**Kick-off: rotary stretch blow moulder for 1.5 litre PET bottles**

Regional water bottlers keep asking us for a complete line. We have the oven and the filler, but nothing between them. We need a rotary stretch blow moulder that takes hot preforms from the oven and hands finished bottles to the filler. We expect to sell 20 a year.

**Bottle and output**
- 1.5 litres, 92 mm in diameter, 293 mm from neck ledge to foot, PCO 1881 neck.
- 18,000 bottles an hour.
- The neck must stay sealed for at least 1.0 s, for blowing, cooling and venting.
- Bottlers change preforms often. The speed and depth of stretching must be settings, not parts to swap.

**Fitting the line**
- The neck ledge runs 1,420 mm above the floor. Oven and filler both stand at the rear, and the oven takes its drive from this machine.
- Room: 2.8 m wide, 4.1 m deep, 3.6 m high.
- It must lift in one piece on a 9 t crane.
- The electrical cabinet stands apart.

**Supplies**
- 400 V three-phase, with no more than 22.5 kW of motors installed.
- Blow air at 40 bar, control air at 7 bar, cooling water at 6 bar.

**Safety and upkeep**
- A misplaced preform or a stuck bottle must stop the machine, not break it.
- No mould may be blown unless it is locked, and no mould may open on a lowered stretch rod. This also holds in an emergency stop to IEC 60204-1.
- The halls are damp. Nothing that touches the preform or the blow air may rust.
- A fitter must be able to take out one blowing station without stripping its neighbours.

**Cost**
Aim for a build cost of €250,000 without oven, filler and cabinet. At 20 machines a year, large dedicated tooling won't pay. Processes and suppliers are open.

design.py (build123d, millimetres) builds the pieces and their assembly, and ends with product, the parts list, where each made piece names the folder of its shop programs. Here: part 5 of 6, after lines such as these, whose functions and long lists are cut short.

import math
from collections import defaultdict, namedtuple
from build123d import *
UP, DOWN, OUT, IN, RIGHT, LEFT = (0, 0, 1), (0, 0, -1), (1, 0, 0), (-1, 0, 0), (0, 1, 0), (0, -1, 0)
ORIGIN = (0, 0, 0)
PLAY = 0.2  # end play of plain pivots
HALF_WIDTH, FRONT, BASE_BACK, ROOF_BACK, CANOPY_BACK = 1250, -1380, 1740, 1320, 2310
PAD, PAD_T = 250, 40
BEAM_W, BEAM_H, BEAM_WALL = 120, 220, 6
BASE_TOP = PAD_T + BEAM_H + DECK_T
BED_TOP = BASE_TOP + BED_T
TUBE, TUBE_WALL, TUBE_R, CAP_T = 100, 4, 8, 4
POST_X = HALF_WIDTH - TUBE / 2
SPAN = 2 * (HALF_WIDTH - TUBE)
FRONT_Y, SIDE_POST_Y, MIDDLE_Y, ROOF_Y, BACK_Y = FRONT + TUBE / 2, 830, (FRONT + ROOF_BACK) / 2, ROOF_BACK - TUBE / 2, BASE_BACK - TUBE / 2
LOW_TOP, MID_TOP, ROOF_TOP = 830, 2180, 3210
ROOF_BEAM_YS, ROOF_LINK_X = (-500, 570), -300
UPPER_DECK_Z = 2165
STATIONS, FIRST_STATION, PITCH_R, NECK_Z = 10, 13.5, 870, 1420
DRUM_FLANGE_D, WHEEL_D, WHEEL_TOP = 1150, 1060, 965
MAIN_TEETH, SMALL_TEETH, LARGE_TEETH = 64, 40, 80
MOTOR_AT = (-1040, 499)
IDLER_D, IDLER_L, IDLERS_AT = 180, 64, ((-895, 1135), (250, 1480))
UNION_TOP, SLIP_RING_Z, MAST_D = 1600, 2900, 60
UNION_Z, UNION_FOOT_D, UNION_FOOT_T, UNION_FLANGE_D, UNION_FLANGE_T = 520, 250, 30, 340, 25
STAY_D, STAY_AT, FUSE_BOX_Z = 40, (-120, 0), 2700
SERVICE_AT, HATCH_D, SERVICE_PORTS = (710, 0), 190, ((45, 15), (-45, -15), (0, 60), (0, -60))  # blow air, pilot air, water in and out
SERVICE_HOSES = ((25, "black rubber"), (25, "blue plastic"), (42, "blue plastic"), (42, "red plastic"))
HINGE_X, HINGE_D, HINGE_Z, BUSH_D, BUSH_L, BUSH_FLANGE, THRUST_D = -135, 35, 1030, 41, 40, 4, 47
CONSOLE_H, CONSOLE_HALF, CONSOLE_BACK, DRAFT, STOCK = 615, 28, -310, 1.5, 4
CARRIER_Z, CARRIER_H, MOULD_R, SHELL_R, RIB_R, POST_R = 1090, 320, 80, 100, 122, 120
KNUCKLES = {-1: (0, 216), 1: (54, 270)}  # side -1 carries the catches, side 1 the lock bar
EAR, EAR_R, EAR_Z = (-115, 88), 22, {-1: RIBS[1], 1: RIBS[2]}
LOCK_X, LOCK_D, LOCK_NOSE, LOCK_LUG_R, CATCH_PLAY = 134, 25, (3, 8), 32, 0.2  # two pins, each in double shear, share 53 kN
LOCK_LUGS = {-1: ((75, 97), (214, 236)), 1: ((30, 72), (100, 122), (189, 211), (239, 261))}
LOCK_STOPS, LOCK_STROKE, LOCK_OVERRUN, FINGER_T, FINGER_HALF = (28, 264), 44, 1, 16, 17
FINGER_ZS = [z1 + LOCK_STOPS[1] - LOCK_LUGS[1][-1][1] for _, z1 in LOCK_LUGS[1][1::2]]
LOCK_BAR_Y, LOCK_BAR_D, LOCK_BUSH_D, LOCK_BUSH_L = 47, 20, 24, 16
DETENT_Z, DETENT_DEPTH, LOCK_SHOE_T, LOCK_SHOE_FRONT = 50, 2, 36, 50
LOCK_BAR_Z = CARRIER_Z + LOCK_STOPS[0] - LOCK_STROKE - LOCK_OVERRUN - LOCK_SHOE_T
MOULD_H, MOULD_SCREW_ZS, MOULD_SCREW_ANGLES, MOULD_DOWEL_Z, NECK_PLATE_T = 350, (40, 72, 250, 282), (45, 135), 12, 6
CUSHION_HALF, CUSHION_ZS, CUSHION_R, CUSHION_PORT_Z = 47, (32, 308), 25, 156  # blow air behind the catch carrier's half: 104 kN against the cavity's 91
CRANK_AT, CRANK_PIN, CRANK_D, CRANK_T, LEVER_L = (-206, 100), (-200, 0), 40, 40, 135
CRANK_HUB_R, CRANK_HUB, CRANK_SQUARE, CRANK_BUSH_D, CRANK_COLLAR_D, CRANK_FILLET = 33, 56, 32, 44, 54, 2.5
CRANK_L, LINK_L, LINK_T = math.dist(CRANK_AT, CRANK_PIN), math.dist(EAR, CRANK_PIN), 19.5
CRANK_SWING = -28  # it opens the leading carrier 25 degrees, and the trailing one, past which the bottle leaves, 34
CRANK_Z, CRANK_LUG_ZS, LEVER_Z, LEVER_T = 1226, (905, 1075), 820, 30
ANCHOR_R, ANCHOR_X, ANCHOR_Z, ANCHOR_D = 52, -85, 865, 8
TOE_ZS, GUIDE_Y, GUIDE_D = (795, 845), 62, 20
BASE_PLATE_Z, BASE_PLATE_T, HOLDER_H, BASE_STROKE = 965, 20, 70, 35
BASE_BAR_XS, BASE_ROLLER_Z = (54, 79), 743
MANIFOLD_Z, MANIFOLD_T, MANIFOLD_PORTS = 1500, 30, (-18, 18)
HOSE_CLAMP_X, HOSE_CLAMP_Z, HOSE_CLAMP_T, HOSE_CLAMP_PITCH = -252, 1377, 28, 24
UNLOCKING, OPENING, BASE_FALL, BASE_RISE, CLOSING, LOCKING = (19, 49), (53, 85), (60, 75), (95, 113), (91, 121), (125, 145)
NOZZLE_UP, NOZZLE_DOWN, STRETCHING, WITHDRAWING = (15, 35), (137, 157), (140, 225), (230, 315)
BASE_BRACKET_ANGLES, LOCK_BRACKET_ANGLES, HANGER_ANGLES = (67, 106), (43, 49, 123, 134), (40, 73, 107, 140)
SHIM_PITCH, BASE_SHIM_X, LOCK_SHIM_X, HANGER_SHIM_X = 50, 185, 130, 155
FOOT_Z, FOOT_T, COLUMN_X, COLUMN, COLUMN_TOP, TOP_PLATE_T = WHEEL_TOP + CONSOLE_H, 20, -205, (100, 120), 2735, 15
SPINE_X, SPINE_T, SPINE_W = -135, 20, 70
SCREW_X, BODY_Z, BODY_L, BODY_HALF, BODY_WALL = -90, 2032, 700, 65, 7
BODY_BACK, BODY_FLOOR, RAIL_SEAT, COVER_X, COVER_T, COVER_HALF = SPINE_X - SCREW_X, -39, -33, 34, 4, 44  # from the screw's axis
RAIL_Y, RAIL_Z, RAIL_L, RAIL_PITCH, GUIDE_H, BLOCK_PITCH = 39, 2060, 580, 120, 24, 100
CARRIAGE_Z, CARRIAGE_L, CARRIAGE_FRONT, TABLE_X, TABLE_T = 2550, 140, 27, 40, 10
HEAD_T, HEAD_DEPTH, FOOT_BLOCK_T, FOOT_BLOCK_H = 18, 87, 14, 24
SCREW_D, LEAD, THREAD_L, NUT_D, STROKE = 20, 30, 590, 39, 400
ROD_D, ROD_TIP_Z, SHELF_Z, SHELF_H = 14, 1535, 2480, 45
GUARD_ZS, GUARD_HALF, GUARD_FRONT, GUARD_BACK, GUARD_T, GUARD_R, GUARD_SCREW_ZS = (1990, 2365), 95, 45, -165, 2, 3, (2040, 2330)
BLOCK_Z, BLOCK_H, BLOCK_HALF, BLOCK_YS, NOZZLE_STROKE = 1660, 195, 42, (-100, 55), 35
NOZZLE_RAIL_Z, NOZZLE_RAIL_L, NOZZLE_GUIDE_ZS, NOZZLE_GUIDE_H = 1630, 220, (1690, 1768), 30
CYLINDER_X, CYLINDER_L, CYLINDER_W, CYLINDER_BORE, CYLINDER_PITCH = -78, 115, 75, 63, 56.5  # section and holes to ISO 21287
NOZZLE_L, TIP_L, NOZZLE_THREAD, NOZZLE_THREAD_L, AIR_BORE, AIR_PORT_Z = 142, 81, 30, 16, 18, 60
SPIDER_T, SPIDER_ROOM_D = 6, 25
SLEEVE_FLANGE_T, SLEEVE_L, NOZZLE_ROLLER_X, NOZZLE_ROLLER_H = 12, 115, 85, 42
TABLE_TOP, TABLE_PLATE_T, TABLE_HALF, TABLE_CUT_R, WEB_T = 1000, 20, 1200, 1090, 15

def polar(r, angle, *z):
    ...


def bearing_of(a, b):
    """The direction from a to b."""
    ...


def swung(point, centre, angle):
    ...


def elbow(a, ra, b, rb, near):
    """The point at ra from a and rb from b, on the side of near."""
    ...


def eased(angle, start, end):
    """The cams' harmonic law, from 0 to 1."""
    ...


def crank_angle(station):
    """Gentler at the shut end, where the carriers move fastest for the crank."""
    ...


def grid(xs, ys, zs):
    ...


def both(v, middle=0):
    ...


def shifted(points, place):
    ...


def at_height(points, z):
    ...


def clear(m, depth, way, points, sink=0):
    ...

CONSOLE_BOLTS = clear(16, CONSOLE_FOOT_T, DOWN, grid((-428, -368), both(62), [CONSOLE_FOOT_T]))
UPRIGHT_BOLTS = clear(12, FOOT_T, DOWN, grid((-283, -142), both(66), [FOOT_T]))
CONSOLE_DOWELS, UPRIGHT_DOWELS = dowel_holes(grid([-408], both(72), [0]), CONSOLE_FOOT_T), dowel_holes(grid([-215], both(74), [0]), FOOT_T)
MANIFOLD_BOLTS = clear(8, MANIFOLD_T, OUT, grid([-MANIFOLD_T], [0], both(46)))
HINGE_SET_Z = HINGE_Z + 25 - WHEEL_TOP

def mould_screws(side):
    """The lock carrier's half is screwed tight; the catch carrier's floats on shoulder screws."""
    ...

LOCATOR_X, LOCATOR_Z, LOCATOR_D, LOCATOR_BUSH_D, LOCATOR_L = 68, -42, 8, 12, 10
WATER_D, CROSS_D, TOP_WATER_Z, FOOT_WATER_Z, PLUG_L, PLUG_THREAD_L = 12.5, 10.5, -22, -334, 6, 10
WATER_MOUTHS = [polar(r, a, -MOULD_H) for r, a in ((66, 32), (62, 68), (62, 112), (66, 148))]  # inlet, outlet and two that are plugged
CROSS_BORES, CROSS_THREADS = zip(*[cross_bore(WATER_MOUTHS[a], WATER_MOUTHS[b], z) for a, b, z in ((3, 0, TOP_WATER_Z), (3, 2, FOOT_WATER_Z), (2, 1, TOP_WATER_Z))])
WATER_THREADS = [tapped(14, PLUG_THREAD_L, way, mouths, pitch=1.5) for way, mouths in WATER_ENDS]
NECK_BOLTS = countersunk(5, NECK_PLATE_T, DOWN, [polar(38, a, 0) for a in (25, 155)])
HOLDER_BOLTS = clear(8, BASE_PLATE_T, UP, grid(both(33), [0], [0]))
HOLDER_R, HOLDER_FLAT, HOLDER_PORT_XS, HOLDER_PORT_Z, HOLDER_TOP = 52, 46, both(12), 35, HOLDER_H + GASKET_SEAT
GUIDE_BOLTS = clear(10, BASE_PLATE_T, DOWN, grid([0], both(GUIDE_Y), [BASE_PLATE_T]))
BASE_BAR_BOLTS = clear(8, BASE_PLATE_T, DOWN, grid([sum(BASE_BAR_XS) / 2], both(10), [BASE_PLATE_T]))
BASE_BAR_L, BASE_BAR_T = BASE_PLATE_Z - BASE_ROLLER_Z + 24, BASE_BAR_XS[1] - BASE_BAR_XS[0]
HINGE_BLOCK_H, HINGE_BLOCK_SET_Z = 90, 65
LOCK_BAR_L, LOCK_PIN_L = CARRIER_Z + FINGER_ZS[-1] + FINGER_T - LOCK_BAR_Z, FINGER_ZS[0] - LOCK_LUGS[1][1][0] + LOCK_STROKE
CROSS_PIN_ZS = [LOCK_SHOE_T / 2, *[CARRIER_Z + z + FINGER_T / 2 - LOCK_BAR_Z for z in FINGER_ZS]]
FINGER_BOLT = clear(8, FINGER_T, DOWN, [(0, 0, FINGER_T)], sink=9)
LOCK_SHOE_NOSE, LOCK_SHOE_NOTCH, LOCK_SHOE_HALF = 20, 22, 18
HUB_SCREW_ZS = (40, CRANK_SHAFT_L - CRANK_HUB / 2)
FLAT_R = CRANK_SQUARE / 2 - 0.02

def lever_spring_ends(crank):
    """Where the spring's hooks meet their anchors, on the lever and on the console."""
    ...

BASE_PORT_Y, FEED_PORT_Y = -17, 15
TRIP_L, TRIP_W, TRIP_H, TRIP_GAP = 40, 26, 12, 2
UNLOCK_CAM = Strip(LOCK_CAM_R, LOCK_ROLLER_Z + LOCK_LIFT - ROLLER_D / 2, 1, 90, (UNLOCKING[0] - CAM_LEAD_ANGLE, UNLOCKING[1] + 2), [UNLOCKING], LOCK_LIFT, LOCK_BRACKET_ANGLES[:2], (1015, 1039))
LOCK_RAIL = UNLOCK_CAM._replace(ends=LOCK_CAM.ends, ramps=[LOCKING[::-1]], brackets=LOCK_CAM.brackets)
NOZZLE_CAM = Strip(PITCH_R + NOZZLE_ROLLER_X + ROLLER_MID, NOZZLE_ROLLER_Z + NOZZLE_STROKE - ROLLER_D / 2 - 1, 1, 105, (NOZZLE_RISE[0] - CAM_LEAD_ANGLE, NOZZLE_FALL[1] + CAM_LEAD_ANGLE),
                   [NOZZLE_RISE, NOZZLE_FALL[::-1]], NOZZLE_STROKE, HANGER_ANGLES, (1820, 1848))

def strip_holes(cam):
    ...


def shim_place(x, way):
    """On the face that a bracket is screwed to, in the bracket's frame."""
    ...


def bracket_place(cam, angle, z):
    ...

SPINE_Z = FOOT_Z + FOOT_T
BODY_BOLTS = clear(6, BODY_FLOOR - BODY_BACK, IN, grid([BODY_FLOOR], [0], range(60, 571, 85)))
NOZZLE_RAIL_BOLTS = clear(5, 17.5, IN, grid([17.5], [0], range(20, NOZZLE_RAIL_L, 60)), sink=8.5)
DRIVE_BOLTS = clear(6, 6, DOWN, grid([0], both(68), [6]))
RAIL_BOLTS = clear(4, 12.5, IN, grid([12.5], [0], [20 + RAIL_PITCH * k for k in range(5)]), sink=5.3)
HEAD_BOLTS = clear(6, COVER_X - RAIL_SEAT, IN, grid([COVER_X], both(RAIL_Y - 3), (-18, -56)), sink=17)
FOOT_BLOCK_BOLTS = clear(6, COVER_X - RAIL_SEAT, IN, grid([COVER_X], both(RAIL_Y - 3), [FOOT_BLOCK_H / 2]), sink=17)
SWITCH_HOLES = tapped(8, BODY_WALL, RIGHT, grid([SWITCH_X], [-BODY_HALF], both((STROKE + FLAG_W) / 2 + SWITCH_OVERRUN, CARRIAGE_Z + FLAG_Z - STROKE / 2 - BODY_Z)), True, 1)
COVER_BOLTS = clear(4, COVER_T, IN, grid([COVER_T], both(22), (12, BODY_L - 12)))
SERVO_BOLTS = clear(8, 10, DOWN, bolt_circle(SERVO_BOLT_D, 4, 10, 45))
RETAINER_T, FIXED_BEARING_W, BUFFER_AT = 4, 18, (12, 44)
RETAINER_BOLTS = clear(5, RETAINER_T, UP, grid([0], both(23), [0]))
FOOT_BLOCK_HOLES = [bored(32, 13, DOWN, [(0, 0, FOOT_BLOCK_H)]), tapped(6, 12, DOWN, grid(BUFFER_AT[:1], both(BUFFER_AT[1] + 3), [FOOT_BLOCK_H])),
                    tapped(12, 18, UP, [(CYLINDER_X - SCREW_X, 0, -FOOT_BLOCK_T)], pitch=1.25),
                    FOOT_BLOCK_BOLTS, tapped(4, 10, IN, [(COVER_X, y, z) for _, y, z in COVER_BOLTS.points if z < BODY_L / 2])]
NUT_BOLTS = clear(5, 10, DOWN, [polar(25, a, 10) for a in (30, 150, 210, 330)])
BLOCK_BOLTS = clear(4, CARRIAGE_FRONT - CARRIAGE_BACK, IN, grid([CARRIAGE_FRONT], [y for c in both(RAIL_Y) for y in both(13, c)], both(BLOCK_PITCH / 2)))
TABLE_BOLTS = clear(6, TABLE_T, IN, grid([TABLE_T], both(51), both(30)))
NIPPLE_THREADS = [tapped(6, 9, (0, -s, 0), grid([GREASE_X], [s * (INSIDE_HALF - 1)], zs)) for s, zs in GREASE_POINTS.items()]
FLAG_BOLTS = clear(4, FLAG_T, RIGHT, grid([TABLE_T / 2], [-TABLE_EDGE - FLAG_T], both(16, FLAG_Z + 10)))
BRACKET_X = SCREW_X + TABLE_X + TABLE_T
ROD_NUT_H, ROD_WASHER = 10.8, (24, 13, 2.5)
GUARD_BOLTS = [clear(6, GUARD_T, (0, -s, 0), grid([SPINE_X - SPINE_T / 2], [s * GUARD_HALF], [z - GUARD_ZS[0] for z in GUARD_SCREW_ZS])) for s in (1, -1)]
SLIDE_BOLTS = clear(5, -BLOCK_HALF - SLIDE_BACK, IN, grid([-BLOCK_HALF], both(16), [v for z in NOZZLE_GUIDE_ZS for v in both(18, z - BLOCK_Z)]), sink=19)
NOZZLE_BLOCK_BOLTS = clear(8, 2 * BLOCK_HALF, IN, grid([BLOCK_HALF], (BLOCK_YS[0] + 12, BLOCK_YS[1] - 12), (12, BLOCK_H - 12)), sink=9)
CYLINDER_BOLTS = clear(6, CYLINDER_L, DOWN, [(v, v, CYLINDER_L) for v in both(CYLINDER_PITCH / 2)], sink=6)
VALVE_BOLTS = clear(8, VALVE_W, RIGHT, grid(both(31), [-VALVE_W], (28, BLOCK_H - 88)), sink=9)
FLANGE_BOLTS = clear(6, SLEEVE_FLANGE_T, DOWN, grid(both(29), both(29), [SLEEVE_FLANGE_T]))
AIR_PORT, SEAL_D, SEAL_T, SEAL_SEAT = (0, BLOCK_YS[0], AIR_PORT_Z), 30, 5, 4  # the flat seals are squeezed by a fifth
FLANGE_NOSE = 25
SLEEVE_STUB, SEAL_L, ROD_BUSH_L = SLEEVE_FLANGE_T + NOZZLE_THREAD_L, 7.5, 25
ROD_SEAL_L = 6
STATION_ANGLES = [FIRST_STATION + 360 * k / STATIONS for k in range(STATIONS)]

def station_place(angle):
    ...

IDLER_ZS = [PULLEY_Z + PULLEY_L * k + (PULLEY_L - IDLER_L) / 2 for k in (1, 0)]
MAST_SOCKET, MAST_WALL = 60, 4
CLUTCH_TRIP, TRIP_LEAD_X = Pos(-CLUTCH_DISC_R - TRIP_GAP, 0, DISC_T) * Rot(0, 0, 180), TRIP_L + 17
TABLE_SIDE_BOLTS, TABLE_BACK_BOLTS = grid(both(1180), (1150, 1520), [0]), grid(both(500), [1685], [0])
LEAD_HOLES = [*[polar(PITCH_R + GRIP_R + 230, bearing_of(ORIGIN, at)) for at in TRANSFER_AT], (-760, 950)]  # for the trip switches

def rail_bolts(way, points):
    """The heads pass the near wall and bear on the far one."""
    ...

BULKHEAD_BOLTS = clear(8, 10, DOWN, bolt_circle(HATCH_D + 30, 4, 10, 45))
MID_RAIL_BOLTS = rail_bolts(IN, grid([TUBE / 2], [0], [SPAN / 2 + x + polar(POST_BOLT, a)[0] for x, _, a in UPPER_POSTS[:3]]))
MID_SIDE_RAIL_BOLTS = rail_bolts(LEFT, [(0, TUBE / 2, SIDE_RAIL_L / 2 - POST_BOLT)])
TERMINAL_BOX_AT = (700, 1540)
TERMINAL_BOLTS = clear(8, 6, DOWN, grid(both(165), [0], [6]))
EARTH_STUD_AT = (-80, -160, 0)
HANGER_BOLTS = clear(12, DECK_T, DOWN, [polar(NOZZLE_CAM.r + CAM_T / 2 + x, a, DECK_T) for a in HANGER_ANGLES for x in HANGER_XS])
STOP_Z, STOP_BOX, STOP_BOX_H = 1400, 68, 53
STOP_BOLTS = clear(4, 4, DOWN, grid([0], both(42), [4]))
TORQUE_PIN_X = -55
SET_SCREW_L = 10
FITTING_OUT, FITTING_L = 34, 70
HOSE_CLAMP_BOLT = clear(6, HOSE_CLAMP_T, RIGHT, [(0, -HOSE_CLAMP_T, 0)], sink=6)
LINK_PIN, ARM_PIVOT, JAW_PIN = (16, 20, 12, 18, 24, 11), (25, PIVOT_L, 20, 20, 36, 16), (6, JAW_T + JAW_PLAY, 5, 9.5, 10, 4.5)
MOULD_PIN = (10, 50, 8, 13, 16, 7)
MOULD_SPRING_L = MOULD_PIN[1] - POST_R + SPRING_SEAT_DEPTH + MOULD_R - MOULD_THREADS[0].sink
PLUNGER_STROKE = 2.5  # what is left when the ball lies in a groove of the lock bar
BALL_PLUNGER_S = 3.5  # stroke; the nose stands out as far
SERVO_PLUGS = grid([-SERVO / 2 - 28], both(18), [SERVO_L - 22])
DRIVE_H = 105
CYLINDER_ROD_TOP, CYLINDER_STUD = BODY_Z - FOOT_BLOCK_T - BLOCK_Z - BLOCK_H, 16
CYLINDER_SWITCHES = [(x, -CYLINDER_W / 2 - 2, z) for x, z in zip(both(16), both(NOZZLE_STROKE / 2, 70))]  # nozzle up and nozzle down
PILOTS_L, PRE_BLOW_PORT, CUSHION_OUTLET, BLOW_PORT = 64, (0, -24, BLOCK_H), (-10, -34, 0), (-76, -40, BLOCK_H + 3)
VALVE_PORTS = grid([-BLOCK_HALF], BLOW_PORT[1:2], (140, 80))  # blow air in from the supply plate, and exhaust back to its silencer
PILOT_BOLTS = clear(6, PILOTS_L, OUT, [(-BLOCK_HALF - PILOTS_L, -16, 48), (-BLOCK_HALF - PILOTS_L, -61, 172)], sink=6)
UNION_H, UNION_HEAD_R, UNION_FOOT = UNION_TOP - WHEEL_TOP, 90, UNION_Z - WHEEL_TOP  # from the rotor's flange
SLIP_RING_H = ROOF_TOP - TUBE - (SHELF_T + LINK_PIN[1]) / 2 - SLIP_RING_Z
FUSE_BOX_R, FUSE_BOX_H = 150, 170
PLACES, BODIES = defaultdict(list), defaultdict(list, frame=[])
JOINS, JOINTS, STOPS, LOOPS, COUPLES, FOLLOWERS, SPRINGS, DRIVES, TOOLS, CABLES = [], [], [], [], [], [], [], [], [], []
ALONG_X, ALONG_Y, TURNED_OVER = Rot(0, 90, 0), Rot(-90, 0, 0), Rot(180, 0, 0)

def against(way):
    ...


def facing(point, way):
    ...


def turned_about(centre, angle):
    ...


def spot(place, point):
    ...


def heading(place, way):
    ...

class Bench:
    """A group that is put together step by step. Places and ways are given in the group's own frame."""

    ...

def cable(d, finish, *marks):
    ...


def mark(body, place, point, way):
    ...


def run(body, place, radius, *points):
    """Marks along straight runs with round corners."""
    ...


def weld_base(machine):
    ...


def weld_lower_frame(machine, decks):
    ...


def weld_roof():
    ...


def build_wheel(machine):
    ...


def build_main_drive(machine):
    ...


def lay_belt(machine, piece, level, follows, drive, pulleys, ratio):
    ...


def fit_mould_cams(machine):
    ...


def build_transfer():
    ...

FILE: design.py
def fit_idlers(machine):
    idlers = []
    for k, (post, length) in enumerate((("Short idler post", 160), ("Long idler post", 250))):
        place, body = Pos(*IDLERS_AT[k], IDLER_ZS[k]), f"idler {k + 1}"
        machine.put(post, place * Pos(0, 0, IDLER_L), path=[(0, 0, -120), (0, 900, 0)])
        idlers.append(machine.unit([("Idler hub", place, None), ("Idler roller", place, body)], DOWN)[1])
        machine.screws(16, length, clear(16, IDLER_L, UP, [ORIGIN]), place)
        machine.joint(body, "hinge", "frame", (*IDLERS_AT[k], IDLER_ZS[k]))
    return idlers


def build_base_slide(station, n, drop):
    body = f"base {n}"
    place = Pos(0, 0, BASE_PLATE_Z - drop)
    spring = station.put("Base spring" if not drop else "Base spring pressed", Pos(0, 0, TOE_ZS[1]))
    slide = station.aside("base", place, body)
    slide.put("Base plate")
    holder = slide.put("Base holder", Pos(0, 0, BASE_PLATE_T), UP, 120)
    slide.put("Riser", Pos(HOLDER_PORT_XS[1], 0, BASE_PLATE_T + HOLDER_TOP))
    slide.put("Base gasket", Pos(0, 0, BASE_PLATE_T + HOLDER_TOP), UP, 80)
    slide.put("Base mould", Pos(0, 0, BASE_PLATE_T + HOLDER_H), UP, 80)
    slide.screws(8, 100, HOLDER_BOLTS)
    slide.put("Base roller bar", Pos(sum(BASE_BAR_XS) / 2, 0, -BASE_BAR_L), OUT)
    slide.screws(8, 35, BASE_BAR_BOLTS)
    roller = slide.roller("Track roller", facing((BASE_BAR_XS[1], 0, BASE_ROLLER_Z - BASE_PLATE_Z), OUT), BASE_BAR_T)
    station.take(slide, path=[(0, 0, 110), (200, 0, 0)])
    rods = station.put("Guide rod", [Pos(0, y, TOE_ZS[0] - drop) for y in both(GUIDE_Y)], DOWN, 200, body)
    station.screws(10, 35, GUIDE_BOLTS, place, body)
    station.joint(body, "slide", "carousel", (0, 0, TOE_ZS[1]), range=[drop - BASE_STROKE - 1, drop])
    STOPS.extend([{"joint": body, "at": drop, "between": [rods[0], f"Console-{n}"]}, {"joint": body, "at": drop - BASE_STROKE - 1, "between": [holder, f"Console-{n}"]}])
    SPRINGS.append({"copy": spring, "from": ["carousel", spot(station.frame, (0, 0, TOE_ZS[1]))], "to": [body, spot(slide.frame, ORIGIN)]})
    FOLLOWERS.append({"joint": body, "between": [roller, "Base cam-1"], "toward": 1})
    for x, port, colour in zip(HOLDER_PORT_XS, MANIFOLD_PORTS, ("blue", "red")):
        z, lane, side, back = BASE_PLATE_T + HOLDER_PORT_Z, HOSE_CLAMP_X + x, -CONSOLE_HALF - HOSE_CLAMP_T / 2, CONSOLE_BACK - MANIFOLD_T
        cable(10, f"{colour} plastic", mark("carousel", station.frame, (back, BASE_PORT_Y, MANIFOLD_Z + port), IN),
              mark("carousel", station.frame, (back - 45 - x, -70, MANIFOLD_Z + port - 10), LEFT), mark("carousel", station.frame, (back, -115, MANIFOLD_Z + port - 22), OUT),
              *run("carousel", station.frame, 40, (lane, side, HOSE_CLAMP_Z + 30), (lane, side, HOSE_CLAMP_Z - 50), (lane, -125 - x, 1200), (lane, -125 - x, 1130)),
              *run(body, slide.frame, 35, (-110, -125 - x, z), (x, -125 - x, z), (x, -HOLDER_FLAT, z)))


def build_mould_half(carrier, side):
    mould = carrier.aside("mould", Pos(0, 0, NECK_Z) * Rot(0, 0, 90 - 90 * side))
    half = mould.put("Mould half")
    for thread in (*CROSS_THREADS, *WATER_THREADS):
        seats = [facing(p, against(thread.way)) * Pos(0, 0, PLUG_L + 3 - thread.depth) for p in thread.points if p not in WATER_MOUTHS[:2]]
        mould.put("Water plug" if thread in CROSS_THREADS else "Bore plug", seats, against(thread.way))
    bush, pin = [facing((x, 0, LOCATOR_Z), LEFT) for x in both(LOCATOR_X)]
    mould.put("Locating bush", bush * Pos(0, 0, -LOCATOR_L - PLAY), LEFT, press=half)
    mould.put("Locating pin", pin, LEFT, press=half)
    mould.put("Neck plate")
    mould.screws(5, 16, NECK_BOLTS, kind="Countersunk screw")
    if side < 0:
        mould.put("Cushion seal", way=RIGHT)
    return mould


def build_carrier(station, side, body, angle):
    carrier = station.aside(body, turned_about((HINGE_X, 0), angle), body)
    place, outward = Pos(0, 0, CARRIER_Z), (0, side, 0)
    casting = carrier.put("Lock carrier" if side > 0 else "Catch carrier", place)
    for z in KNUCKLES[side]:
        carrier.put("Hinge bush", place * Pos(HINGE_X, 0, z), path=[(0, 0, -55), (-80, 0, 0)], press=casting)
    carrier.put("Dowel 10x40", place * facing((0, side * (MOULD_R - 10), MOULD_DOWEL_Z), outward), outward, press=casting)  # it carries and locates the half
    carrier.take(build_mould_half(carrier, side), against(outward), 130)
    for holes in mould_screws(side):
        if side > 0:
            carrier.screws(8, 55, holes, place)
        else:
            seats, way = [place * facing(p, against(holes.way)) * Pos(0, 0, -holes.sink) for p in holes.points], against(holes.way)
            carrier.put("Mould spring", seats, way, 30)
            carrier.put("Mould pin", [seat * Pos(0, 0, MOULD_SPRING_L - MOULD_PIN[1]) for seat in seats], way, 70)
    if side < 0:
        carrier.put("Air fitting", place * Plane((0, -SHELL_R, CUSHION_PORT_Z), IN, outward).location, outward)
    station.joint(body, "hinge", "carousel", (HINGE_X, 0, CARRIER_Z), range=sorted([-angle, carrier_pose(side, CRANK_SWING)[1] - angle]))
    for (x, y, z), port, colour in zip(WATER_MOUTHS, MANIFOLD_PORTS, ("blue", "red")):
        x, y, z, lane = side * x, side * y, NECK_Z + z, side * (165 + port / 2)
        cable(10, f"{colour} plastic", mark("carousel", station.frame, (CONSOLE_BACK - MANIFOLD_T / 2, side * 40, MANIFOLD_Z + port), outward),
              mark("carousel", station.frame, (CONSOLE_BACK + 70, side * (150 + port / 2), MANIFOLD_Z + port - 10), (1, side * 0.3, -0.3)),
              *run(body, carrier.frame, 30, (x, lane, z + 190), (x, lane, z - 34), (x, y, z - 34), (x, y, z)))
    return carrier, casting


def carrier_pose(side, crank):
    """Where the carrier's ear is, and how far the carrier has swung, at an angle of the crank."""
    hinge, shut = (HINGE_X, 0), (EAR[0], side * EAR[1])
    ear = elbow(hinge, math.dist(hinge, shut), swung(CRANK_PIN, CRANK_AT, crank), LINK_L, shut)
    return ear, round(bearing_of(hinge, ear) - bearing_of(hinge, shut), 6)


def lock_lift(angle):
    """The bar's lift."""
    return round(LOCK_STROKE * (eased(angle % 360, *UNLOCKING) - eased(angle % 360, *LOCKING)), 2)


def clear_of_lock_cams(angle):
    """A lock whose roller stands over a cam moves freely only after the wheel has turned it clear."""
    for cam in (UNLOCK_CAM, LOCK_RAIL):
        back, on = [end + reach - angle for end, reach in zip(cam.ends, both(1.5))]
        if back < 0 < on:
            return {"after": {"carousel": min(back, on, key=abs)}}
    return {}


def build_lock(station, carrier, casting, n, lift):
    """The unlock cam lifts bar and pins by the roller, the detent keeps them up while the mould is open, and the lock cam presses them down."""
    body, lugs = f"lock {n}", LOCK_LUGS[1]
    lock = Bench(body, carrier.frame, body)
    lock.steps = station.steps
    place, foot = Pos(LOCK_X, 0, CARRIER_Z + lift), Pos(LOCK_X, 0, LOCK_BAR_Z + lift)
    for z0, z1 in lugs[1::2]:
        lock.put("Lock bush", Pos(LOCK_X, LOCK_BAR_Y, CARRIER_Z + (z0 + z1 - LOCK_BUSH_L) / 2), body=carrier.body, path=[(0, 0, 30), (60, 0, 0)], press=casting)
    holders = []
    for z in FINGER_ZS:
        lock.put("Lock pin", place * Pos(0, 0, z), UP, 340 - z)
        holders.append(lock.put("Lock finger", place * Pos(0, 0, z), OUT))
        lock.screws(8, 20, FINGER_BOLT, place * Pos(0, 0, z), room=260 - z)
    shoe = lock.aside("shoe", foot)
    holders.insert(0, shoe.put("Lock shoe"))
    seat = facing((LOCK_SHOE_FRONT, 0, LOCK_SHOE_T / 2), OUT)
    shoe.put("Roller nut M20", seat * Pos(0, 0, -LOCK_SHOE_NOSE - 10))
    shoe.put("Track roller", seat, OUT)
    bar = lock.put("Lock bar", foot * Pos(0, LOCK_BAR_Y, 0), UP, LOCK_BAR_L + 10)
    lock.take(shoe, DOWN, 70)
    for z, holder in zip(CROSS_PIN_ZS, holders):
        lock.put("Cross pin", foot * facing((0, LOCK_BAR_Y, z), OUT), OUT, press=[bar, holder])
    tip, pin = (LOCK_X + LOCK_BAR_D / 2 - 0.02 - DETENT_DEPTH, LOCK_BAR_Y, CARRIER_Z + DETENT_Z), f"detent {n}"
    ball = facing(tip, IN) * Pos(0, 0, -BALL_PLUNGER_S)
    _, detent = lock.unit([("Ball plunger body", ball * Pos(0, 0, BALL_PLUNGER_S - PLUNGER_STROKE), carrier.body), ("Ball plunger ball", ball, pin)], OUT)
    lock.joint(pin, "slide", carrier.body, tip, axis=heading(lock.frame, OUT), range=[0, PLUNGER_STROKE])
    FOLLOWERS.append({"joint": pin, "between": [detent, bar], "toward": -1})
    ends = [-lift, LOCK_STROKE + LOCK_OVERRUN - lift]
    lock.joint(body, "slide", carrier.body, (LOCK_X, LOCK_BAR_Y, CARRIER_Z + lugs[2][0]), range=ends, holds_by=[detent, bar], **clear_of_lock_cams(STATION_ANGLES[n - 1]))
    STOPS.extend({"joint": body, "at": at, "between": [piece, casting]} for at, piece in zip(ends, holders[::-2]))

def set_screw(bench, place, z, way, body=None, r=HINGE_D / 2 - 0.02):
    """Its tip bears on a shaft that stands on the place's axis; it goes in with thread lock."""
    bench.put("Set screw M10x10", place * facing((0, 0, z), way) * Pos(0, 0, r + SET_SCREW_L), heading(place, way), 35, body)


def build_mould_station(n, angle):
    station = Bench(f"station {n}", station_place(angle), "carousel")
    crank, crank_body = crank_angle(angle), f"crank {n}"
    console = station.put("Console", Pos(0, 0, WHEEL_TOP))
    station.put("Crank bush", Pos(*CRANK_AT, CRANK_LUG_ZS[0]), DOWN, press=console)
    station.put("Crank bush", Pos(*CRANK_AT, CRANK_LUG_ZS[1]) * TURNED_OVER, UP, press=console)
    station.put("Guide bush", [Pos(0, y, TOE_ZS[0]) for y in both(GUIDE_Y)], DOWN, press=console)
    manifold = Pos(CONSOLE_BACK, 0, MANIFOLD_Z)
    station.put("Water manifold", manifold, IN)
    station.screws(8, 45, MANIFOLD_BOLTS, manifold)
    clamp = Pos(HOSE_CLAMP_X, -CONSOLE_HALF, HOSE_CLAMP_Z)
    station.put("Hose clamp", clamp, LEFT)
    station.screws(6, 35, HOSE_CLAMP_BOLT, clamp)
    station.dowels(UPRIGHT_DOWELS, Pos(0, 0, FOOT_Z), console)
    build_base_slide(station, n, BASE_STROKE * (eased(angle, *BASE_FALL) - eased(angle, *BASE_RISE)))

    pin = swung(CRANK_PIN, CRANK_AT, crank)
    shaft = Pos(*CRANK_AT) * Rot(0, 0, bearing_of(CRANK_AT, pin))
    station.joint(crank_body, "hinge", "carousel", (*CRANK_AT, CRANK_LUG_ZS[1]), range=[CRANK_SWING - crank, -crank])
    station.put("Crank shaft", shaft * Pos(0, 0, LEVER_Z), body=crank_body, path=[(0, 0, 275), (0, 150, 0)])
    station.put("Crank", shaft * Pos(0, 0, CRANK_Z), body=crank_body, path=[(0, 0, CRANK_HUB + 0.5), (0, 250, 0)])
    lever = station.aside("lever", shaft * Pos(0, 0, LEVER_Z), crank_body)
    lever.put("Cam lever")
    lever.put("Spring anchor", Pos(ANCHOR_R, 0, LEVER_T))
    roller = lever.roller("Lever roller", facing((LEVER_L, 0, 0), DOWN), LEVER_T)
    station.take(lever, DOWN, 120)
    for z in HUB_SCREW_ZS:
        set_screw(station, shaft, LEVER_Z + z, IN, crank_body, FLAT_R)

    bodies = {-1: f"catch carrier {n}", 1: f"lock carrier {n}"}
    carriers = {side: build_carrier(station, side, bodies[side], carrier_pose(side, crank)[1]) for side in (-1, 1)}
    for side, (carrier, _) in carriers.items():
        station.take(carrier, (0, side, 0), 200)
    hinge = Pos(HINGE_X, 0, 0)
    station.put("Hinge block", hinge * Pos(0, 0, CARRIER_Z + CARRIER_H + PLAY), path=[(0, 0, 4), (0, -200, 0)])
    station.put("Hinge shaft", hinge * Pos(0, 0, HINGE_Z), UP, 560)
    for way in (LEFT, RIGHT):
        set_screw(station, hinge, CARRIER_Z + CARRIER_H + PLAY + HINGE_BLOCK_SET_Z, way)
    set_screw(station, hinge, WHEEL_TOP + HINGE_SET_Z, LEFT)
    build_lock(station, *carriers[1], n, lock_lift(angle))

    station.put("Spring anchor", facing((ANCHOR_X, CONSOLE_HALF, ANCHOR_Z), RIGHT), RIGHT)
    start, end = lever_spring_ends(crank)
    spring = station.put("Lever spring pulled" if crank else "Lever spring", facing(start, OUT), path=[(0, 0, 0.5), (0, 150, 0)])
    SPRINGS.append({"copy": spring, "from": [crank_body, spot(station.frame, start)], "to": ["carousel", spot(station.frame, end)]})
    FOLLOWERS.append({"joint": crank_body, "between": [roller, "Opening cam-1"], "toward": 1})
    for side, level in ((-1, "lower"), (1, "upper")):
        body, ear, way = f"{level} link {n}", carrier_pose(side, crank)[0], (0, 0, side)
        on_crank = CRANK_Z + CRANK_T * (side > 0)
        on_ear = on_crank + side * LINK_PIN[1]
        link = station.aside(body, Pos(*pin, min(on_crank, on_ear)) * Rot(0, 0, bearing_of(pin, ear)), body)
        bar = link.put("Link")
        link.put("Link bush", [Pos(x, 0, 2) for x in (0, LINK_L)], press=bar)
        station.take(link, (0, side, 0), 200)
        station.put("Link pin", facing((*pin, on_crank), way), body=crank_body, path=[(0, 0, side * 40), (0, -200, 0)])
        station.put("Link pin", facing((*ear, on_ear), against(way)), against(way), 45, bodies[side])
        station.joint(body, "hinge", crank_body, (*pin, on_crank))
        LOOPS.append({"between": [body, bodies[side]], "at": spot(station.frame, (*ear, on_ear)), "axis": list(UP)})
    return station, carriers[-1][0]


def build_module(unit, n):
    """The ball screw module, built up on the upright's spine."""
    rod, screw = f"rod {n}", f"screw {n}"
    module = Bench(f"module {n}", unit.frame * Pos(SCREW_X, 0, 0), "carousel")
    module.steps = unit.steps
    bottom, top, carriage = Pos(0, 0, BODY_Z), Pos(0, 0, BODY_Z + BODY_L), Pos(0, 0, CARRIAGE_Z)
    shoulder, flange = top * Pos(0, 0, -HEAD_DEPTH), top * Pos(0, 0, HEAD_T)
    module.put("Module body", bottom, OUT)
    module.screws(6, 20, BODY_BOLTS, bottom)
    for y in both(RAIL_Y):
        rail = Pos(RAIL_SEAT, y, RAIL_Z)
        module.unit([("Module rail", rail, None), *[("Module guide block", Pos(RAIL_SEAT, y, z), rod) for z in both(BLOCK_PITCH / 2, CARRIAGE_Z)]], OUT, 90)
        module.screws(4, 16, RAIL_BOLTS, rail)
    slide = module.aside("carriage", carriage, rod)
    slide.put("Carriage")
    for holes in NIPPLE_THREADS:
        slide.put("Grease nipple", [facing(p, against(holes.way)) for p in holes.points], against(holes.way))
    module.take(slide, OUT, 90)
    module.screws(4, 40, BLOCK_BOLTS, carriage, rod)
    nut_place = carriage * Pos(0, 0, CARRIAGE_L / 2)
    spindle, nut = module.unit([("Ball screw", shoulder, screw), ("Ball nut", nut_place, rod)], UP, 720)
    module.screws(5, 20, NUT_BOLTS, nut_place, rod)

    head = module.aside("head")
    housing = head.put("Module head", top)
    JOINS.append([head.bearing("Bearing pair 7002", shoulder, screw, DOWN, housing), spindle, "press"])
    head.put("Bearing retainer", shoulder * Pos(0, 0, -RETAINER_T), DOWN)
    head.screws(5, 16, RETAINER_BOLTS, shoulder * Pos(0, 0, -RETAINER_T))
    head.put("Buffer", shoulder * Pos(*BUFFER_AT) * TURNED_OVER, DOWN)
    module.take(head, UP, 140)
    module.put("Lock nut", shoulder * Pos(0, 0, FIXED_BEARING_W), UP, 100, screw)
    coupling = module.put("Coupling", shoulder * Pos(0, 0, 32), UP, 100, screw, clamp=spindle)
    servo = module.unit([("Servo motor", flange, None), ("Servo rotor", flange, screw)])
    JOINS.append([coupling, servo[1], "clamp"])
    module.screws(8, 25, SERVO_BOLTS, flange)

    foot = module.aside("foot", bottom)
    foot.put("Module foot")
    floating = Pos(0, 0, BODY_L - HEAD_DEPTH - THREAD_L - 9)  # its outer ring slides in an H7 seat
    JOINS.append([foot.unit([("Bearing 6002 outer ring", floating, None), ("Bearing 6002 inner ring", floating, screw)])[1], spindle, "press"])
    for piece, at in zip(("Buffer", "Hard stop"), FOOT_BLOCK_HOLES[1].points):
        foot.put(piece, Pos(*at))
    module.take(foot, path=[(0, 0, -55), (100, 0, 0)])
    module.screws(6, 60, HEAD_BOLTS, top)
    module.screws(6, 60, FOOT_BLOCK_BOLTS, bottom)
    module.put("Limit switch", [bottom * Pos(*p) for p in SWITCH_HOLES.points], LEFT)
    module.put("Module cover", bottom * Pos(COVER_X, 0, 0), OUT)
    module.screws(4, 12, COVER_BOLTS, bottom * Pos(COVER_X, 0, 0))
    table = module.aside("table", carriage * Pos(TABLE_X, 0, 0), rod)
    table.put("Carriage table")
    table.put("Switch flag", way=LEFT)
    table.screws(4, 8, FLAG_BOLTS)
    module.take(table, OUT)
    module.joint(rod, "slide", "carousel", (0, 0, CARRIAGE_Z), range=[-STROKE, 0])
    module.joint(screw, "hinge", "carousel", (0, 0, BODY_Z + BODY_L - HEAD_DEPTH))
    COUPLES.append({"follows": screw, "drive": rod, "ratio": -360 / LEAD, "between": [spindle, nut], "unit": True})
    # 4.8 N m rated and 14.3 at peak, on a lead of 30 mm at 90 %; 3000 rpm
    DRIVES.append({"joint": rod, "by": servo, "rated": 900, "peak": 2690, "speed": 1500, "brake": True})


def build_nozzle(unit, n, lift):
    body, rail = f"nozzle {n}", Pos(SPINE_X, 0, NOZZLE_RAIL_Z)
    unit.put("Nozzle rail", rail, OUT)
    unit.screws(5, 20, NOZZLE_RAIL_BOLTS, rail)
    unit.put("Nozzle guide block", [Pos(SPINE_X, 0, z + lift) for z in NOZZLE_GUIDE_ZS], body=body, path=[(0, 0, 203 - lift), (120, 0, 0)])
    place, top = Pos(0, 0, BLOCK_Z + lift), Pos(0, 0, BLOCK_H)
    slide = unit.aside("slide", place, body)
    slide.put("Nozzle slide")
    seat = top * Pos(CYLINDER_X, 0, 0)
    cylinder = slide.unit([("Nozzle cylinder rod", seat * Pos(0, 0, -lift), "carousel"), ("Nozzle cylinder", seat, None)])
    slide.screws(6, 120, CYLINDER_BOLTS, seat)
    unit.take(slide, path=[(0, 0, -CYLINDER_STUD - 1), (120, 0, 0)])
    unit.screws(5, 50, SLIDE_BOLTS, place, body)

    head = unit.aside("blow head", place, body)
    head.put("Nozzle block")
    head.put("Sleeve flange", top)
    head.screws(6, 25, FLANGE_BOLTS, top)
    head.roller("Track roller", top * facing((NOZZLE_ROLLER_X, 0, NOZZLE_ROLLER_H), OUT), FLANGE_NOSE)
    head.put("Rod spider", top * Pos(0, 0, -NOZZLE_THREAD_L - SPIDER_T))
    sleeve = head.aside("sleeve", top * Pos(0, 0, SLEEVE_FLANGE_T))
    tube = sleeve.put("Guide sleeve")
    sleeve.put("Rod bush", Pos(0, 0, SLEEVE_L - ROD_BUSH_L), press=tube)
    sleeve.put("Rod seal", Pos(0, 0, SEAL_L - ROD_SEAL_L - SLEEVE_STUB), DOWN, press=tube)
    head.take(sleeve)
    head.put("Rod spider", Pos(0, 0, NOZZLE_THREAD_L), DOWN)
    head.put("Nozzle tube", way=DOWN)
    tip = head.put("Nozzle tip", Pos(0, 0, -NOZZLE_L), DOWN)
    head.put("Neck seal", Pos(0, 0, SEAL_SEAT - SEAL_T - NOZZLE_L - TIP_L), DOWN, press=tip)
    side = Pos(0, BLOCK_YS[0], 0)
    head.put("Port seal", facing(AIR_PORT, LEFT) * Pos(0, 0, -SEAL_SEAT), LEFT)
    head.put("Valve block", side, LEFT)
    head.screws(8, 80, VALVE_BOLTS, side)
    supply = head.aside("supply plate", side)
    supply.put("Valve pilots")
    supply.put("Port seal", [facing(port, OUT) * Pos(0, 0, -SEAL_SEAT) for port in VALVE_PORTS], OUT)
    head.take(supply, IN)
    head.screws(6, 70, PILOT_BOLTS, side)
    unit.take(head, OUT, 200)
    unit.screws(8, 90, NOZZLE_BLOCK_BOLTS, place, body)
    held_up = {"after": {"carousel": 108}} if lift else {}  # until its roller has left the safety cam
    unit.joint(body, "slide", "carousel", (SPINE_X, 0, sum(NOZZLE_GUIDE_ZS) / 2), range=[-lift, NOZZLE_STROKE - lift], **held_up)
    DRIVES.append({"joint": body, "by": cylinder, "rated": 1900, "peak": 2180, "speed": 550})  # 63 mm bore at 7 bar; the blow air pushes back with 1100 N
    return head.frame * side


def wire_station(frame, valve, nozzle, catch):
    drive_z, axis = COLUMN_TOP + TOP_PLATE_T, -PITCH_R
    cable(14, "orange plastic", mark("carousel", frame, (axis + FUSE_BOX_R, 0, drive_z + 50), OUT), mark("carousel", frame, (COLUMN_X - 48, 0, drive_z + 50), OUT))
    for (x, y, z), colour in zip(SERVO_PLUGS, ("orange", "green")):
        cable(10, f"{colour} plastic", *run("carousel", frame, 40, (COLUMN_X - 20, y, drive_z + DRIVE_H), (COLUMN_X - 20, y, drive_z + z), (SCREW_X + x, y, drive_z + z)))
    for k, (x, _, z) in enumerate(SWITCH_HOLES.points):
        lane = COLUMN_X + 12 + 12 * k
        cable(5, "black plastic", *run("carousel", frame, 18, (SCREW_X + x - 9, -78, BODY_Z + z), (lane, -86, BODY_Z + z), (lane, -86, drive_z + 50), (lane, -58, drive_z + 50)))
    lane = COLUMN_X - 25
    cable(7, "black plastic", mark(nozzle, valve, (-BLOCK_HALF - PILOTS_L, -20, 150), IN), mark("carousel", frame, (lane, -100, 1950), UP),
          *run("carousel", frame, 24, (lane, -86, 2100), (lane, -86, drive_z + 50), (lane, -58, drive_z + 50)))
    air = frame * Pos(axis, 0, 0) * Rot(0, 0, -16)
    cable(25, "black rubber", mark("carousel", air, (UNION_HEAD_R, 0, UNION_TOP - 75), OUT), mark("carousel", air, (480, 0, 1800), (0.5, 0, 1)),
          mark(nozzle, valve, (-196, -52, BLOCK_H + 140), OUT), mark(nozzle, valve, BLOW_PORT, DOWN))
    cable(10, "blue plastic", mark("carousel", air, (UNION_HEAD_R, 0, UNION_TOP - 130), OUT), mark("carousel", air, (480, 0, 1600), (1, 0, 1)), mark(nozzle, valve, (-BLOCK_HALF - PILOTS_L, -45, 70), OUT))
    x, y, z = PRE_BLOW_PORT
    cable(12, "blue plastic", mark("carousel", air, (UNION_HEAD_R, 0, UNION_TOP - 105), OUT), mark("carousel", air, (480, 0, 1720), (0.7, 0, 1)),
          *run(nozzle, valve, 40, (-120, y, z + 55), (x, y, z + 55), PRE_BLOW_PORT))
    for x, z in zip(both(7, CYLINDER_X), (22, CYLINDER_L - 25)):
        cable(8, "blue plastic", *run(nozzle, valve, 25, (x, -10, BLOCK_H - 5), (x, -10, BLOCK_H + z), (x, -BLOCK_YS[0] - CYLINDER_W / 2, BLOCK_H + z)))
    for x, y, z in shifted(CYLINDER_SWITCHES, Pos(CYLINDER_X, -BLOCK_YS[0], BLOCK_H)):
        cable(3, "black plastic", *run(nozzle, valve, 15, (x, -8, BLOCK_H - 5), (x, -8, z), (x, y, z)))
    tail = (-FITTING_L, -SHELL_R - FITTING_OUT, CARRIER_Z + CUSHION_PORT_Z)
    cable(10, "black rubber", mark(nozzle, valve, CUSHION_OUTLET, DOWN), mark("carousel", frame, (-130, -125, 1530), (-1, 0, -0.6)), mark("carousel", frame, (-265, -110, 1340), DOWN),
          mark(catch.body, catch.frame, tail, OUT))
    for port, colour in zip(MANIFOLD_PORTS, ("blue", "red")):
        cable(16, f"{colour} plastic", *run("carousel", frame, 0, *grid((axis + UNION_HEAD_R - 1, CONSOLE_BACK - MANIFOLD_T), [FEED_PORT_Y], [MANIFOLD_Z + port])))


def nozzle_lift(angle):
    return NOZZLE_STROKE * (eased(angle % 360, *NOZZLE_UP) - eased(angle % 360, *NOZZLE_DOWN))


def rod_travel(angle):
    angle = (angle - STRETCHING[0]) % 360 + STRETCHING[0]
    return -STROKE * (eased(angle, *STRETCHING) - eased(angle, *WITHDRAWING))


def build_stretch_unit(n, angle, catch):
    unit = Bench(f"stretch unit {n}", station_place(angle), "carousel")
    foot = unit.put("Upright foot", Pos(0, 0, FOOT_Z))
    column = unit.put("Upright column", Pos(COLUMN_X, 0, SPINE_Z), weld=foot)
    unit.put("Upright top", Pos(COLUMN_X, 0, COLUMN_TOP), weld=column)
    unit.put("Upright spine", Pos(SPINE_X, 0, SPINE_Z), OUT, weld=column)
    drive = Pos(COLUMN_X, 0, COLUMN_TOP + TOP_PLATE_T)
    unit.put("Servo drive", drive)
    unit.screws(6, 20, DRIVE_BOLTS, drive)
    build_module(unit, n)
    valve = build_nozzle(unit, n, nozzle_lift(angle))
    rod = unit.put("Stretch rod", Pos(0, 0, SHELF_Z), DOWN, 1150, f"rod {n}")
    top, under, bracket = SHELF_Z + SHELF_H, SHELF_Z - ROD_WASHER[2], Pos(BRACKET_X, 0, CARRIAGE_Z)
    for piece, place in (("Rod setting nut", Pos(0, 0, under - ROD_NUT_H)), ("Rod washer", Pos(0, 0, under)), ("Rod bracket", bracket)):
        unit.put(piece, place, body=f"rod {n}", path=[(0, 0, 95), (100, 0, 0)])
    unit.screws(6, 35, TABLE_BOLTS, bracket, f"rod {n}")
    for piece, z in (("Rod washer", top), ("Rod nut", top + ROD_WASHER[2])):
        unit.put(piece, Pos(0, 0, z), body=f"rod {n}")
    TOOLS.append({"on": rod, "at": spot(unit.frame, (0, 0, ROD_TIP_Z)), "payload_kg": 0.04})
    place = Pos(0, 0, GUARD_ZS[0])
    guard = unit.aside("guard", place)
    guard.put("Guard flank", way=LEFT, weld=guard.put("Guard"))
    unit.take(guard, OUT, 250)
    for holes in GUARD_BOLTS:
        unit.screws(6, 16, holes, place)
    wire_station(unit.frame, valve, f"nozzle {n}", catch)
    return unit


def fit_services(machine):
    slip, here = Pos(0, 0, SLIP_RING_Z), Location()
    machine.put("Mast", Pos(0, 0, UNION_TOP - MAST_SOCKET), UP, 100, "carousel")
    machine.put("Fuse box", Pos(0, 0, FUSE_BOX_Z), UP, 300, "carousel")
    machine.unit([("Slip ring stator", slip, None), ("Slip ring rotor", slip, "carousel")], UP, 100)
    for z in (UNION_TOP - 20, FUSE_BOX_Z + 20, SLIP_RING_Z + 20):
        for way in (OUT, RIGHT):
            set_screw(machine, here, z, way, "carousel", MAST_D / 2)
    machine.take(weld_roof(), UP, 1000)
    mid = MID_TOP - TUBE / 2
    for x, y in zip(both(POST_X), (FRONT_Y, ROOF_Y)):
        machine.screws(16, 20, MID_RAIL_BOLTS, Pos(-SPAN / 2, y, mid) * ALONG_X)
        machine.screws(16, 20, MID_SIDE_RAIL_BOLTS, Pos(x, FRONT + CAP_T, mid) * ALONG_Y)
    machine.put("Link pin", slip * Pos(TORQUE_PIN_X, 0, SLIP_RING_H))
    cable(24, "black rubber", *run("carousel", here, 0, (-61, 0, SLIP_RING_Z + 36), (-61, 0, FUSE_BOX_Z + FUSE_BOX_H)))
    box = Pos(*TERMINAL_BOX_AT, BASE_TOP)
    machine.put("Terminal box", box, RIGHT, 300)
    machine.screws(8, 16, TERMINAL_BOLTS, box)
    button = Pos(POST_X, SIDE_POST_Y - TUBE / 2, STOP_Z) * Rot(90, 0, 0)
    machine.put("Stop button", button, LEFT)
    machine.screws(4, 8, STOP_BOLTS, button)
    machine.put("Earth stud", box * Pos(*EARTH_STUD_AT))
    cable(7, "green and yellow plastic", *run("frame", box, 0, (EARTH_STUD_AT[0], -73, 9), (EARTH_STUD_AT[0], EARTH_STUD_AT[1] + 8, 9)))
    (bx, by), (mx, my), z = TERMINAL_BOX_AT, MOTOR_AT, BED_TOP + 15
    for d, colour, lane in ((16, "orange", 0), (10, "green", 30)):
        cable(d, f"{colour} plastic", *run("frame", here, 55, (bx - 148, by - lane, z), (lane - 820, by - lane, z), (lane - 820, my - 240 - lane, z), (lane - 820, my - 240 - lane, 580),
                                           (mx + lane, my - 240 - lane, 580), (mx + lane, my - 410, 580)))
    x, top, under = HALF_WIDTH - TUBE - 13, ROOF_TOP - TUBE - 30, MID_TOP - TUBE - 13
    cable(24, "black rubber", *run("frame", here, 80, (bx + 148, by, z), (x, by, z), (x, SIDE_POST_Y, z), (x, SIDE_POST_Y, under), (x, MIDDLE_Y, under), (x, MIDDLE_Y, top),
                                   (x, ROOF_BEAM_YS[1], top), (0, ROOF_BEAM_YS[1], top), (0, 75, top)))
    y = SIDE_POST_Y - TUBE / 2 - 15
    cable(7, "black plastic", *run("frame", here, 25, (bx + 148, by - 30, z), (x - 100, by - 30, z), (x - 100, y, z), (POST_X, y, z), (POST_X, y, STOP_Z - STOP_BOX / 2)))
    level = PAD_T + BEAM_H / 2
    for (u, v), (d, colour) in zip(SERVICE_PORTS, SERVICE_HOSES):
        x, y = SERVICE_AT[0] + u, SERVICE_AT[1] + v
        cable(d, colour, *run("frame", here, 130, (x, y, BED_TOP), (x, y, level), (u, v, level), (u, v, UNION_Z)))
    wire_trip_switches(z, by - 73)


def wire_trip_switches(z, box_y):
    """Each lead drops to the base and ends in the terminal box."""
    closing, lock, *clutches = [[spot(place, (x, 0, TRIP_H / 2)) for x in (TRIP_L, TRIP_LEAD_X, 100)] for place in PLACES["Trip switch"]]
    routes = [[closing[0], closing[2], (*closing[2][:2], 700), (-600, 350, 600), (-600, 350, z), (-600, 900, z), (690, 1385, z)],
              [*lock[:2], (*lock[1][:2], TABLE_TOP + 18), *at_height(LEAD_HOLES[2:], TABLE_TOP + 18), *at_height(LEAD_HOLES[2:], z), (670, 1400, z)]]
    for (start, bend, _), hole, rest in zip(clutches, LEAD_HOLES, ([(650, 1430, z)], [])):
        routes.append([start, bend, (*bend[:2], 1300), (*hole, 1100), (*hole, z), *rest])
    for route in routes:
        cable(5, "black plastic", *run("frame", Location(), 16, *route, (route[-1][0], box_y, z)))


def build_machine():
    machine = Bench("machine")
    weld_lower_frame(machine, weld_base(machine))
    bulkhead = Pos(*SERVICE_AT, BED_TOP)
    machine.put("Service bulkhead", bulkhead)
    machine.screws(8, 25, BULKHEAD_BOLTS, bulkhead, singly=True)
    build_wheel(machine)
    motor_pulley = build_main_drive(machine)
    fit_mould_cams(machine)
    for n, angle in enumerate(STATION_ANGLES, 1):
        station, catch = build_mould_station(n, angle)
        station.take(build_stretch_unit(n, angle, catch), UP, 300)
        station.screws(12, 35, UPRIGHT_BOLTS, Pos(0, 0, FOOT_Z), singly=True)
        machine.dowels(CONSOLE_DOWELS, station.frame * Pos(0, 0, WHEEL_TOP), "Wheel plate-1", "carousel")
        machine.take(station, UP, 2400)
        machine.screws(16, 60, CONSOLE_BOLTS, station.frame * Pos(0, 0, WHEEL_TOP), "carousel")

    safety = Bench("safety cam")
    safety.put("Nozzle cam", Pos(0, 0, NOZZLE_CAM.z))
    for angle, holes in zip(HANGER_ANGLES, strip_holes(NOZZLE_CAM)):
        place = bracket_place(NOZZLE_CAM, angle, UPPER_DECK_Z)
        safety.put("Cam hanger", place, polar(1, angle, 0))
        safety.put("Cam shim", place * shim_place(HANGER_SHIM_X, LEFT))
        safety.screws(10, 35, holes, Pos(0, 0, NOZZLE_CAM.z), kind="Countersunk screw")
    machine.take(safety, path=[(0, 0, -100), (0, 1900, 0)])
    machine.screws(12, 35, HANGER_BOLTS, Pos(0, 0, UPPER_DECK_Z))

    table, infeed, outfeed = build_transfer()
    machine.take(table, path=[(0, 170, 0), (0, 0, 380), (0, 1500, 0)])
    machine.screws(16, 20, rail_bolts(UP, at_height(TABLE_SIDE_BOLTS + TABLE_BACK_BOLTS, LOW_TOP - TUBE)), singly=True)
    idlers = fit_idlers(machine)
    belts = [lay_belt(machine, "Infeed belt", 1, "infeed", "motor", [infeed[0], motor_pulley], SMALL_TEETH / LARGE_TEETH),
             lay_belt(machine, "Outfeed belt", 0, "outfeed", "infeed", [outfeed[1], infeed[1]], 1)]
    COUPLES.extend({"follows": f"idler {k + 1}", "drive": "infeed", "between": [idlers[k], infeed[k]], "belt": belts[k]} for k in (0, 1))
    fit_services(machine)
    return machine.steps


def show():
    steps = []
    for turn in [2.25 * k for k in range(1, 81)]:
        move = {"carousel": turn}
        for n, angle in enumerate(STATION_ANGLES, 1):
            move[f"rod {n}"] = round(rod_travel(angle + turn))
            move[f"nozzle {n}"] = round(nozzle_lift(angle + turn) - nozzle_lift(angle), 1)
            move[f"crank {n}"] = round(crank_angle((angle + turn) % 360) - crank_angle(angle), 3)
            move[f"lock {n}"] = round(lock_lift(angle + turn) - lock_lift(angle), 2)
        steps.append({"move": move, "seconds": 0.08, "steady": True})
    return steps


def flows():
    """Cooling water through a mould half and the base mould, and blow air from the valve block to the neck, at the first station."""
    place, lift = station_place(FIRST_STATION), nozzle_lift(FIRST_STATION)
    ports = [spot(place, (x, y, NECK_Z + z + 2)) for x, y, z in WATER_MOUTHS[:2]]
    base = [spot(place, (x, 2 - HOLDER_FLAT, BASE_PLATE_Z + BASE_PLATE_T + HOLDER_PORT_Z)) for x in HOLDER_PORT_XS]
    return [*[{"of": "water", "bar": 6, "in": a, "out": b, "bore": bore} for (a, b), bore in ((ports, 8), (base, 6))],
            {"of": "air", "bar": 40, "in": spot(place, (0, BLOCK_YS[0] + 2, BLOCK_Z + AIR_PORT_Z + lift)), "out": spot(place, (0, 0, BLOCK_Z - NOZZLE_L - TIP_L + 6 + lift))}]


def copies(name, part):
    return [place * part for place in PLACES[name]]


# ---------------------------------------------------------------- Parts list
S235, SHAFTING, C45, ALLOY, WEAR = "mild steel S235", "hardened shaft steel", "steel C45", "alloy steel 42CrMo4", "wear steel 450 HB"
ALUMINIUM, EXTRUSION, MOULD_ALLOY, STAINLESS, ACETAL = "aluminium 6061-T6", "aluminium 6063-T6", "aluminium 7075-T6", "stainless steel 304", "acetal (POM)"
GREY, YELLOW, BRIGHT_YELLOW, PURPLE, MAGENTA = "#949eae paint", "#e9e680 paint", "#e8dc1c paint", "#5c1fb4 paint", "#b4189e paint"
RED, BLUE, STEEL_BLUE, GREEN, TEAL, BROWN = "#dc1010 paint", "#3c4fb8 paint", "#6185ba paint", "#10d818 paint", "#18a874 paint", "#a68c6e paint"


def threads_of(table):
    return [{"male": False, "d": h.d, "pitch": h.pitch, "from": list(p), "to": [c + w * h.depth for c, w in zip(p, h.way)]} for h in table if h.kind == "tap" for p in h.points]


def stud(d, pitch, start, end, male=True):
    return [{"male": male, "d": d, "pitch": pitch, "from": [0, 0, start], "to": [0, 0, end]}]


def made(material, finish, *names, **more):
    return {name: {"folder": name.lower().replace(" ", "_"), "material": material, "finish": finish, **more} for name in names}


def bought(what, material, finish, grams, threads=None, **more):
    return {"bought": what, "material": material, "finish": finish, "grams": grams, **({"threads": threads} if threads else {}), **more}


def bearing_rings(name, what, grams):
    return {f"{name} {ring_name} ring": bought(what, "bearing steel", "bright steel", round(grams * share)) for ring_name, share in (("inner", 0.45), ("outer", 0.55))}
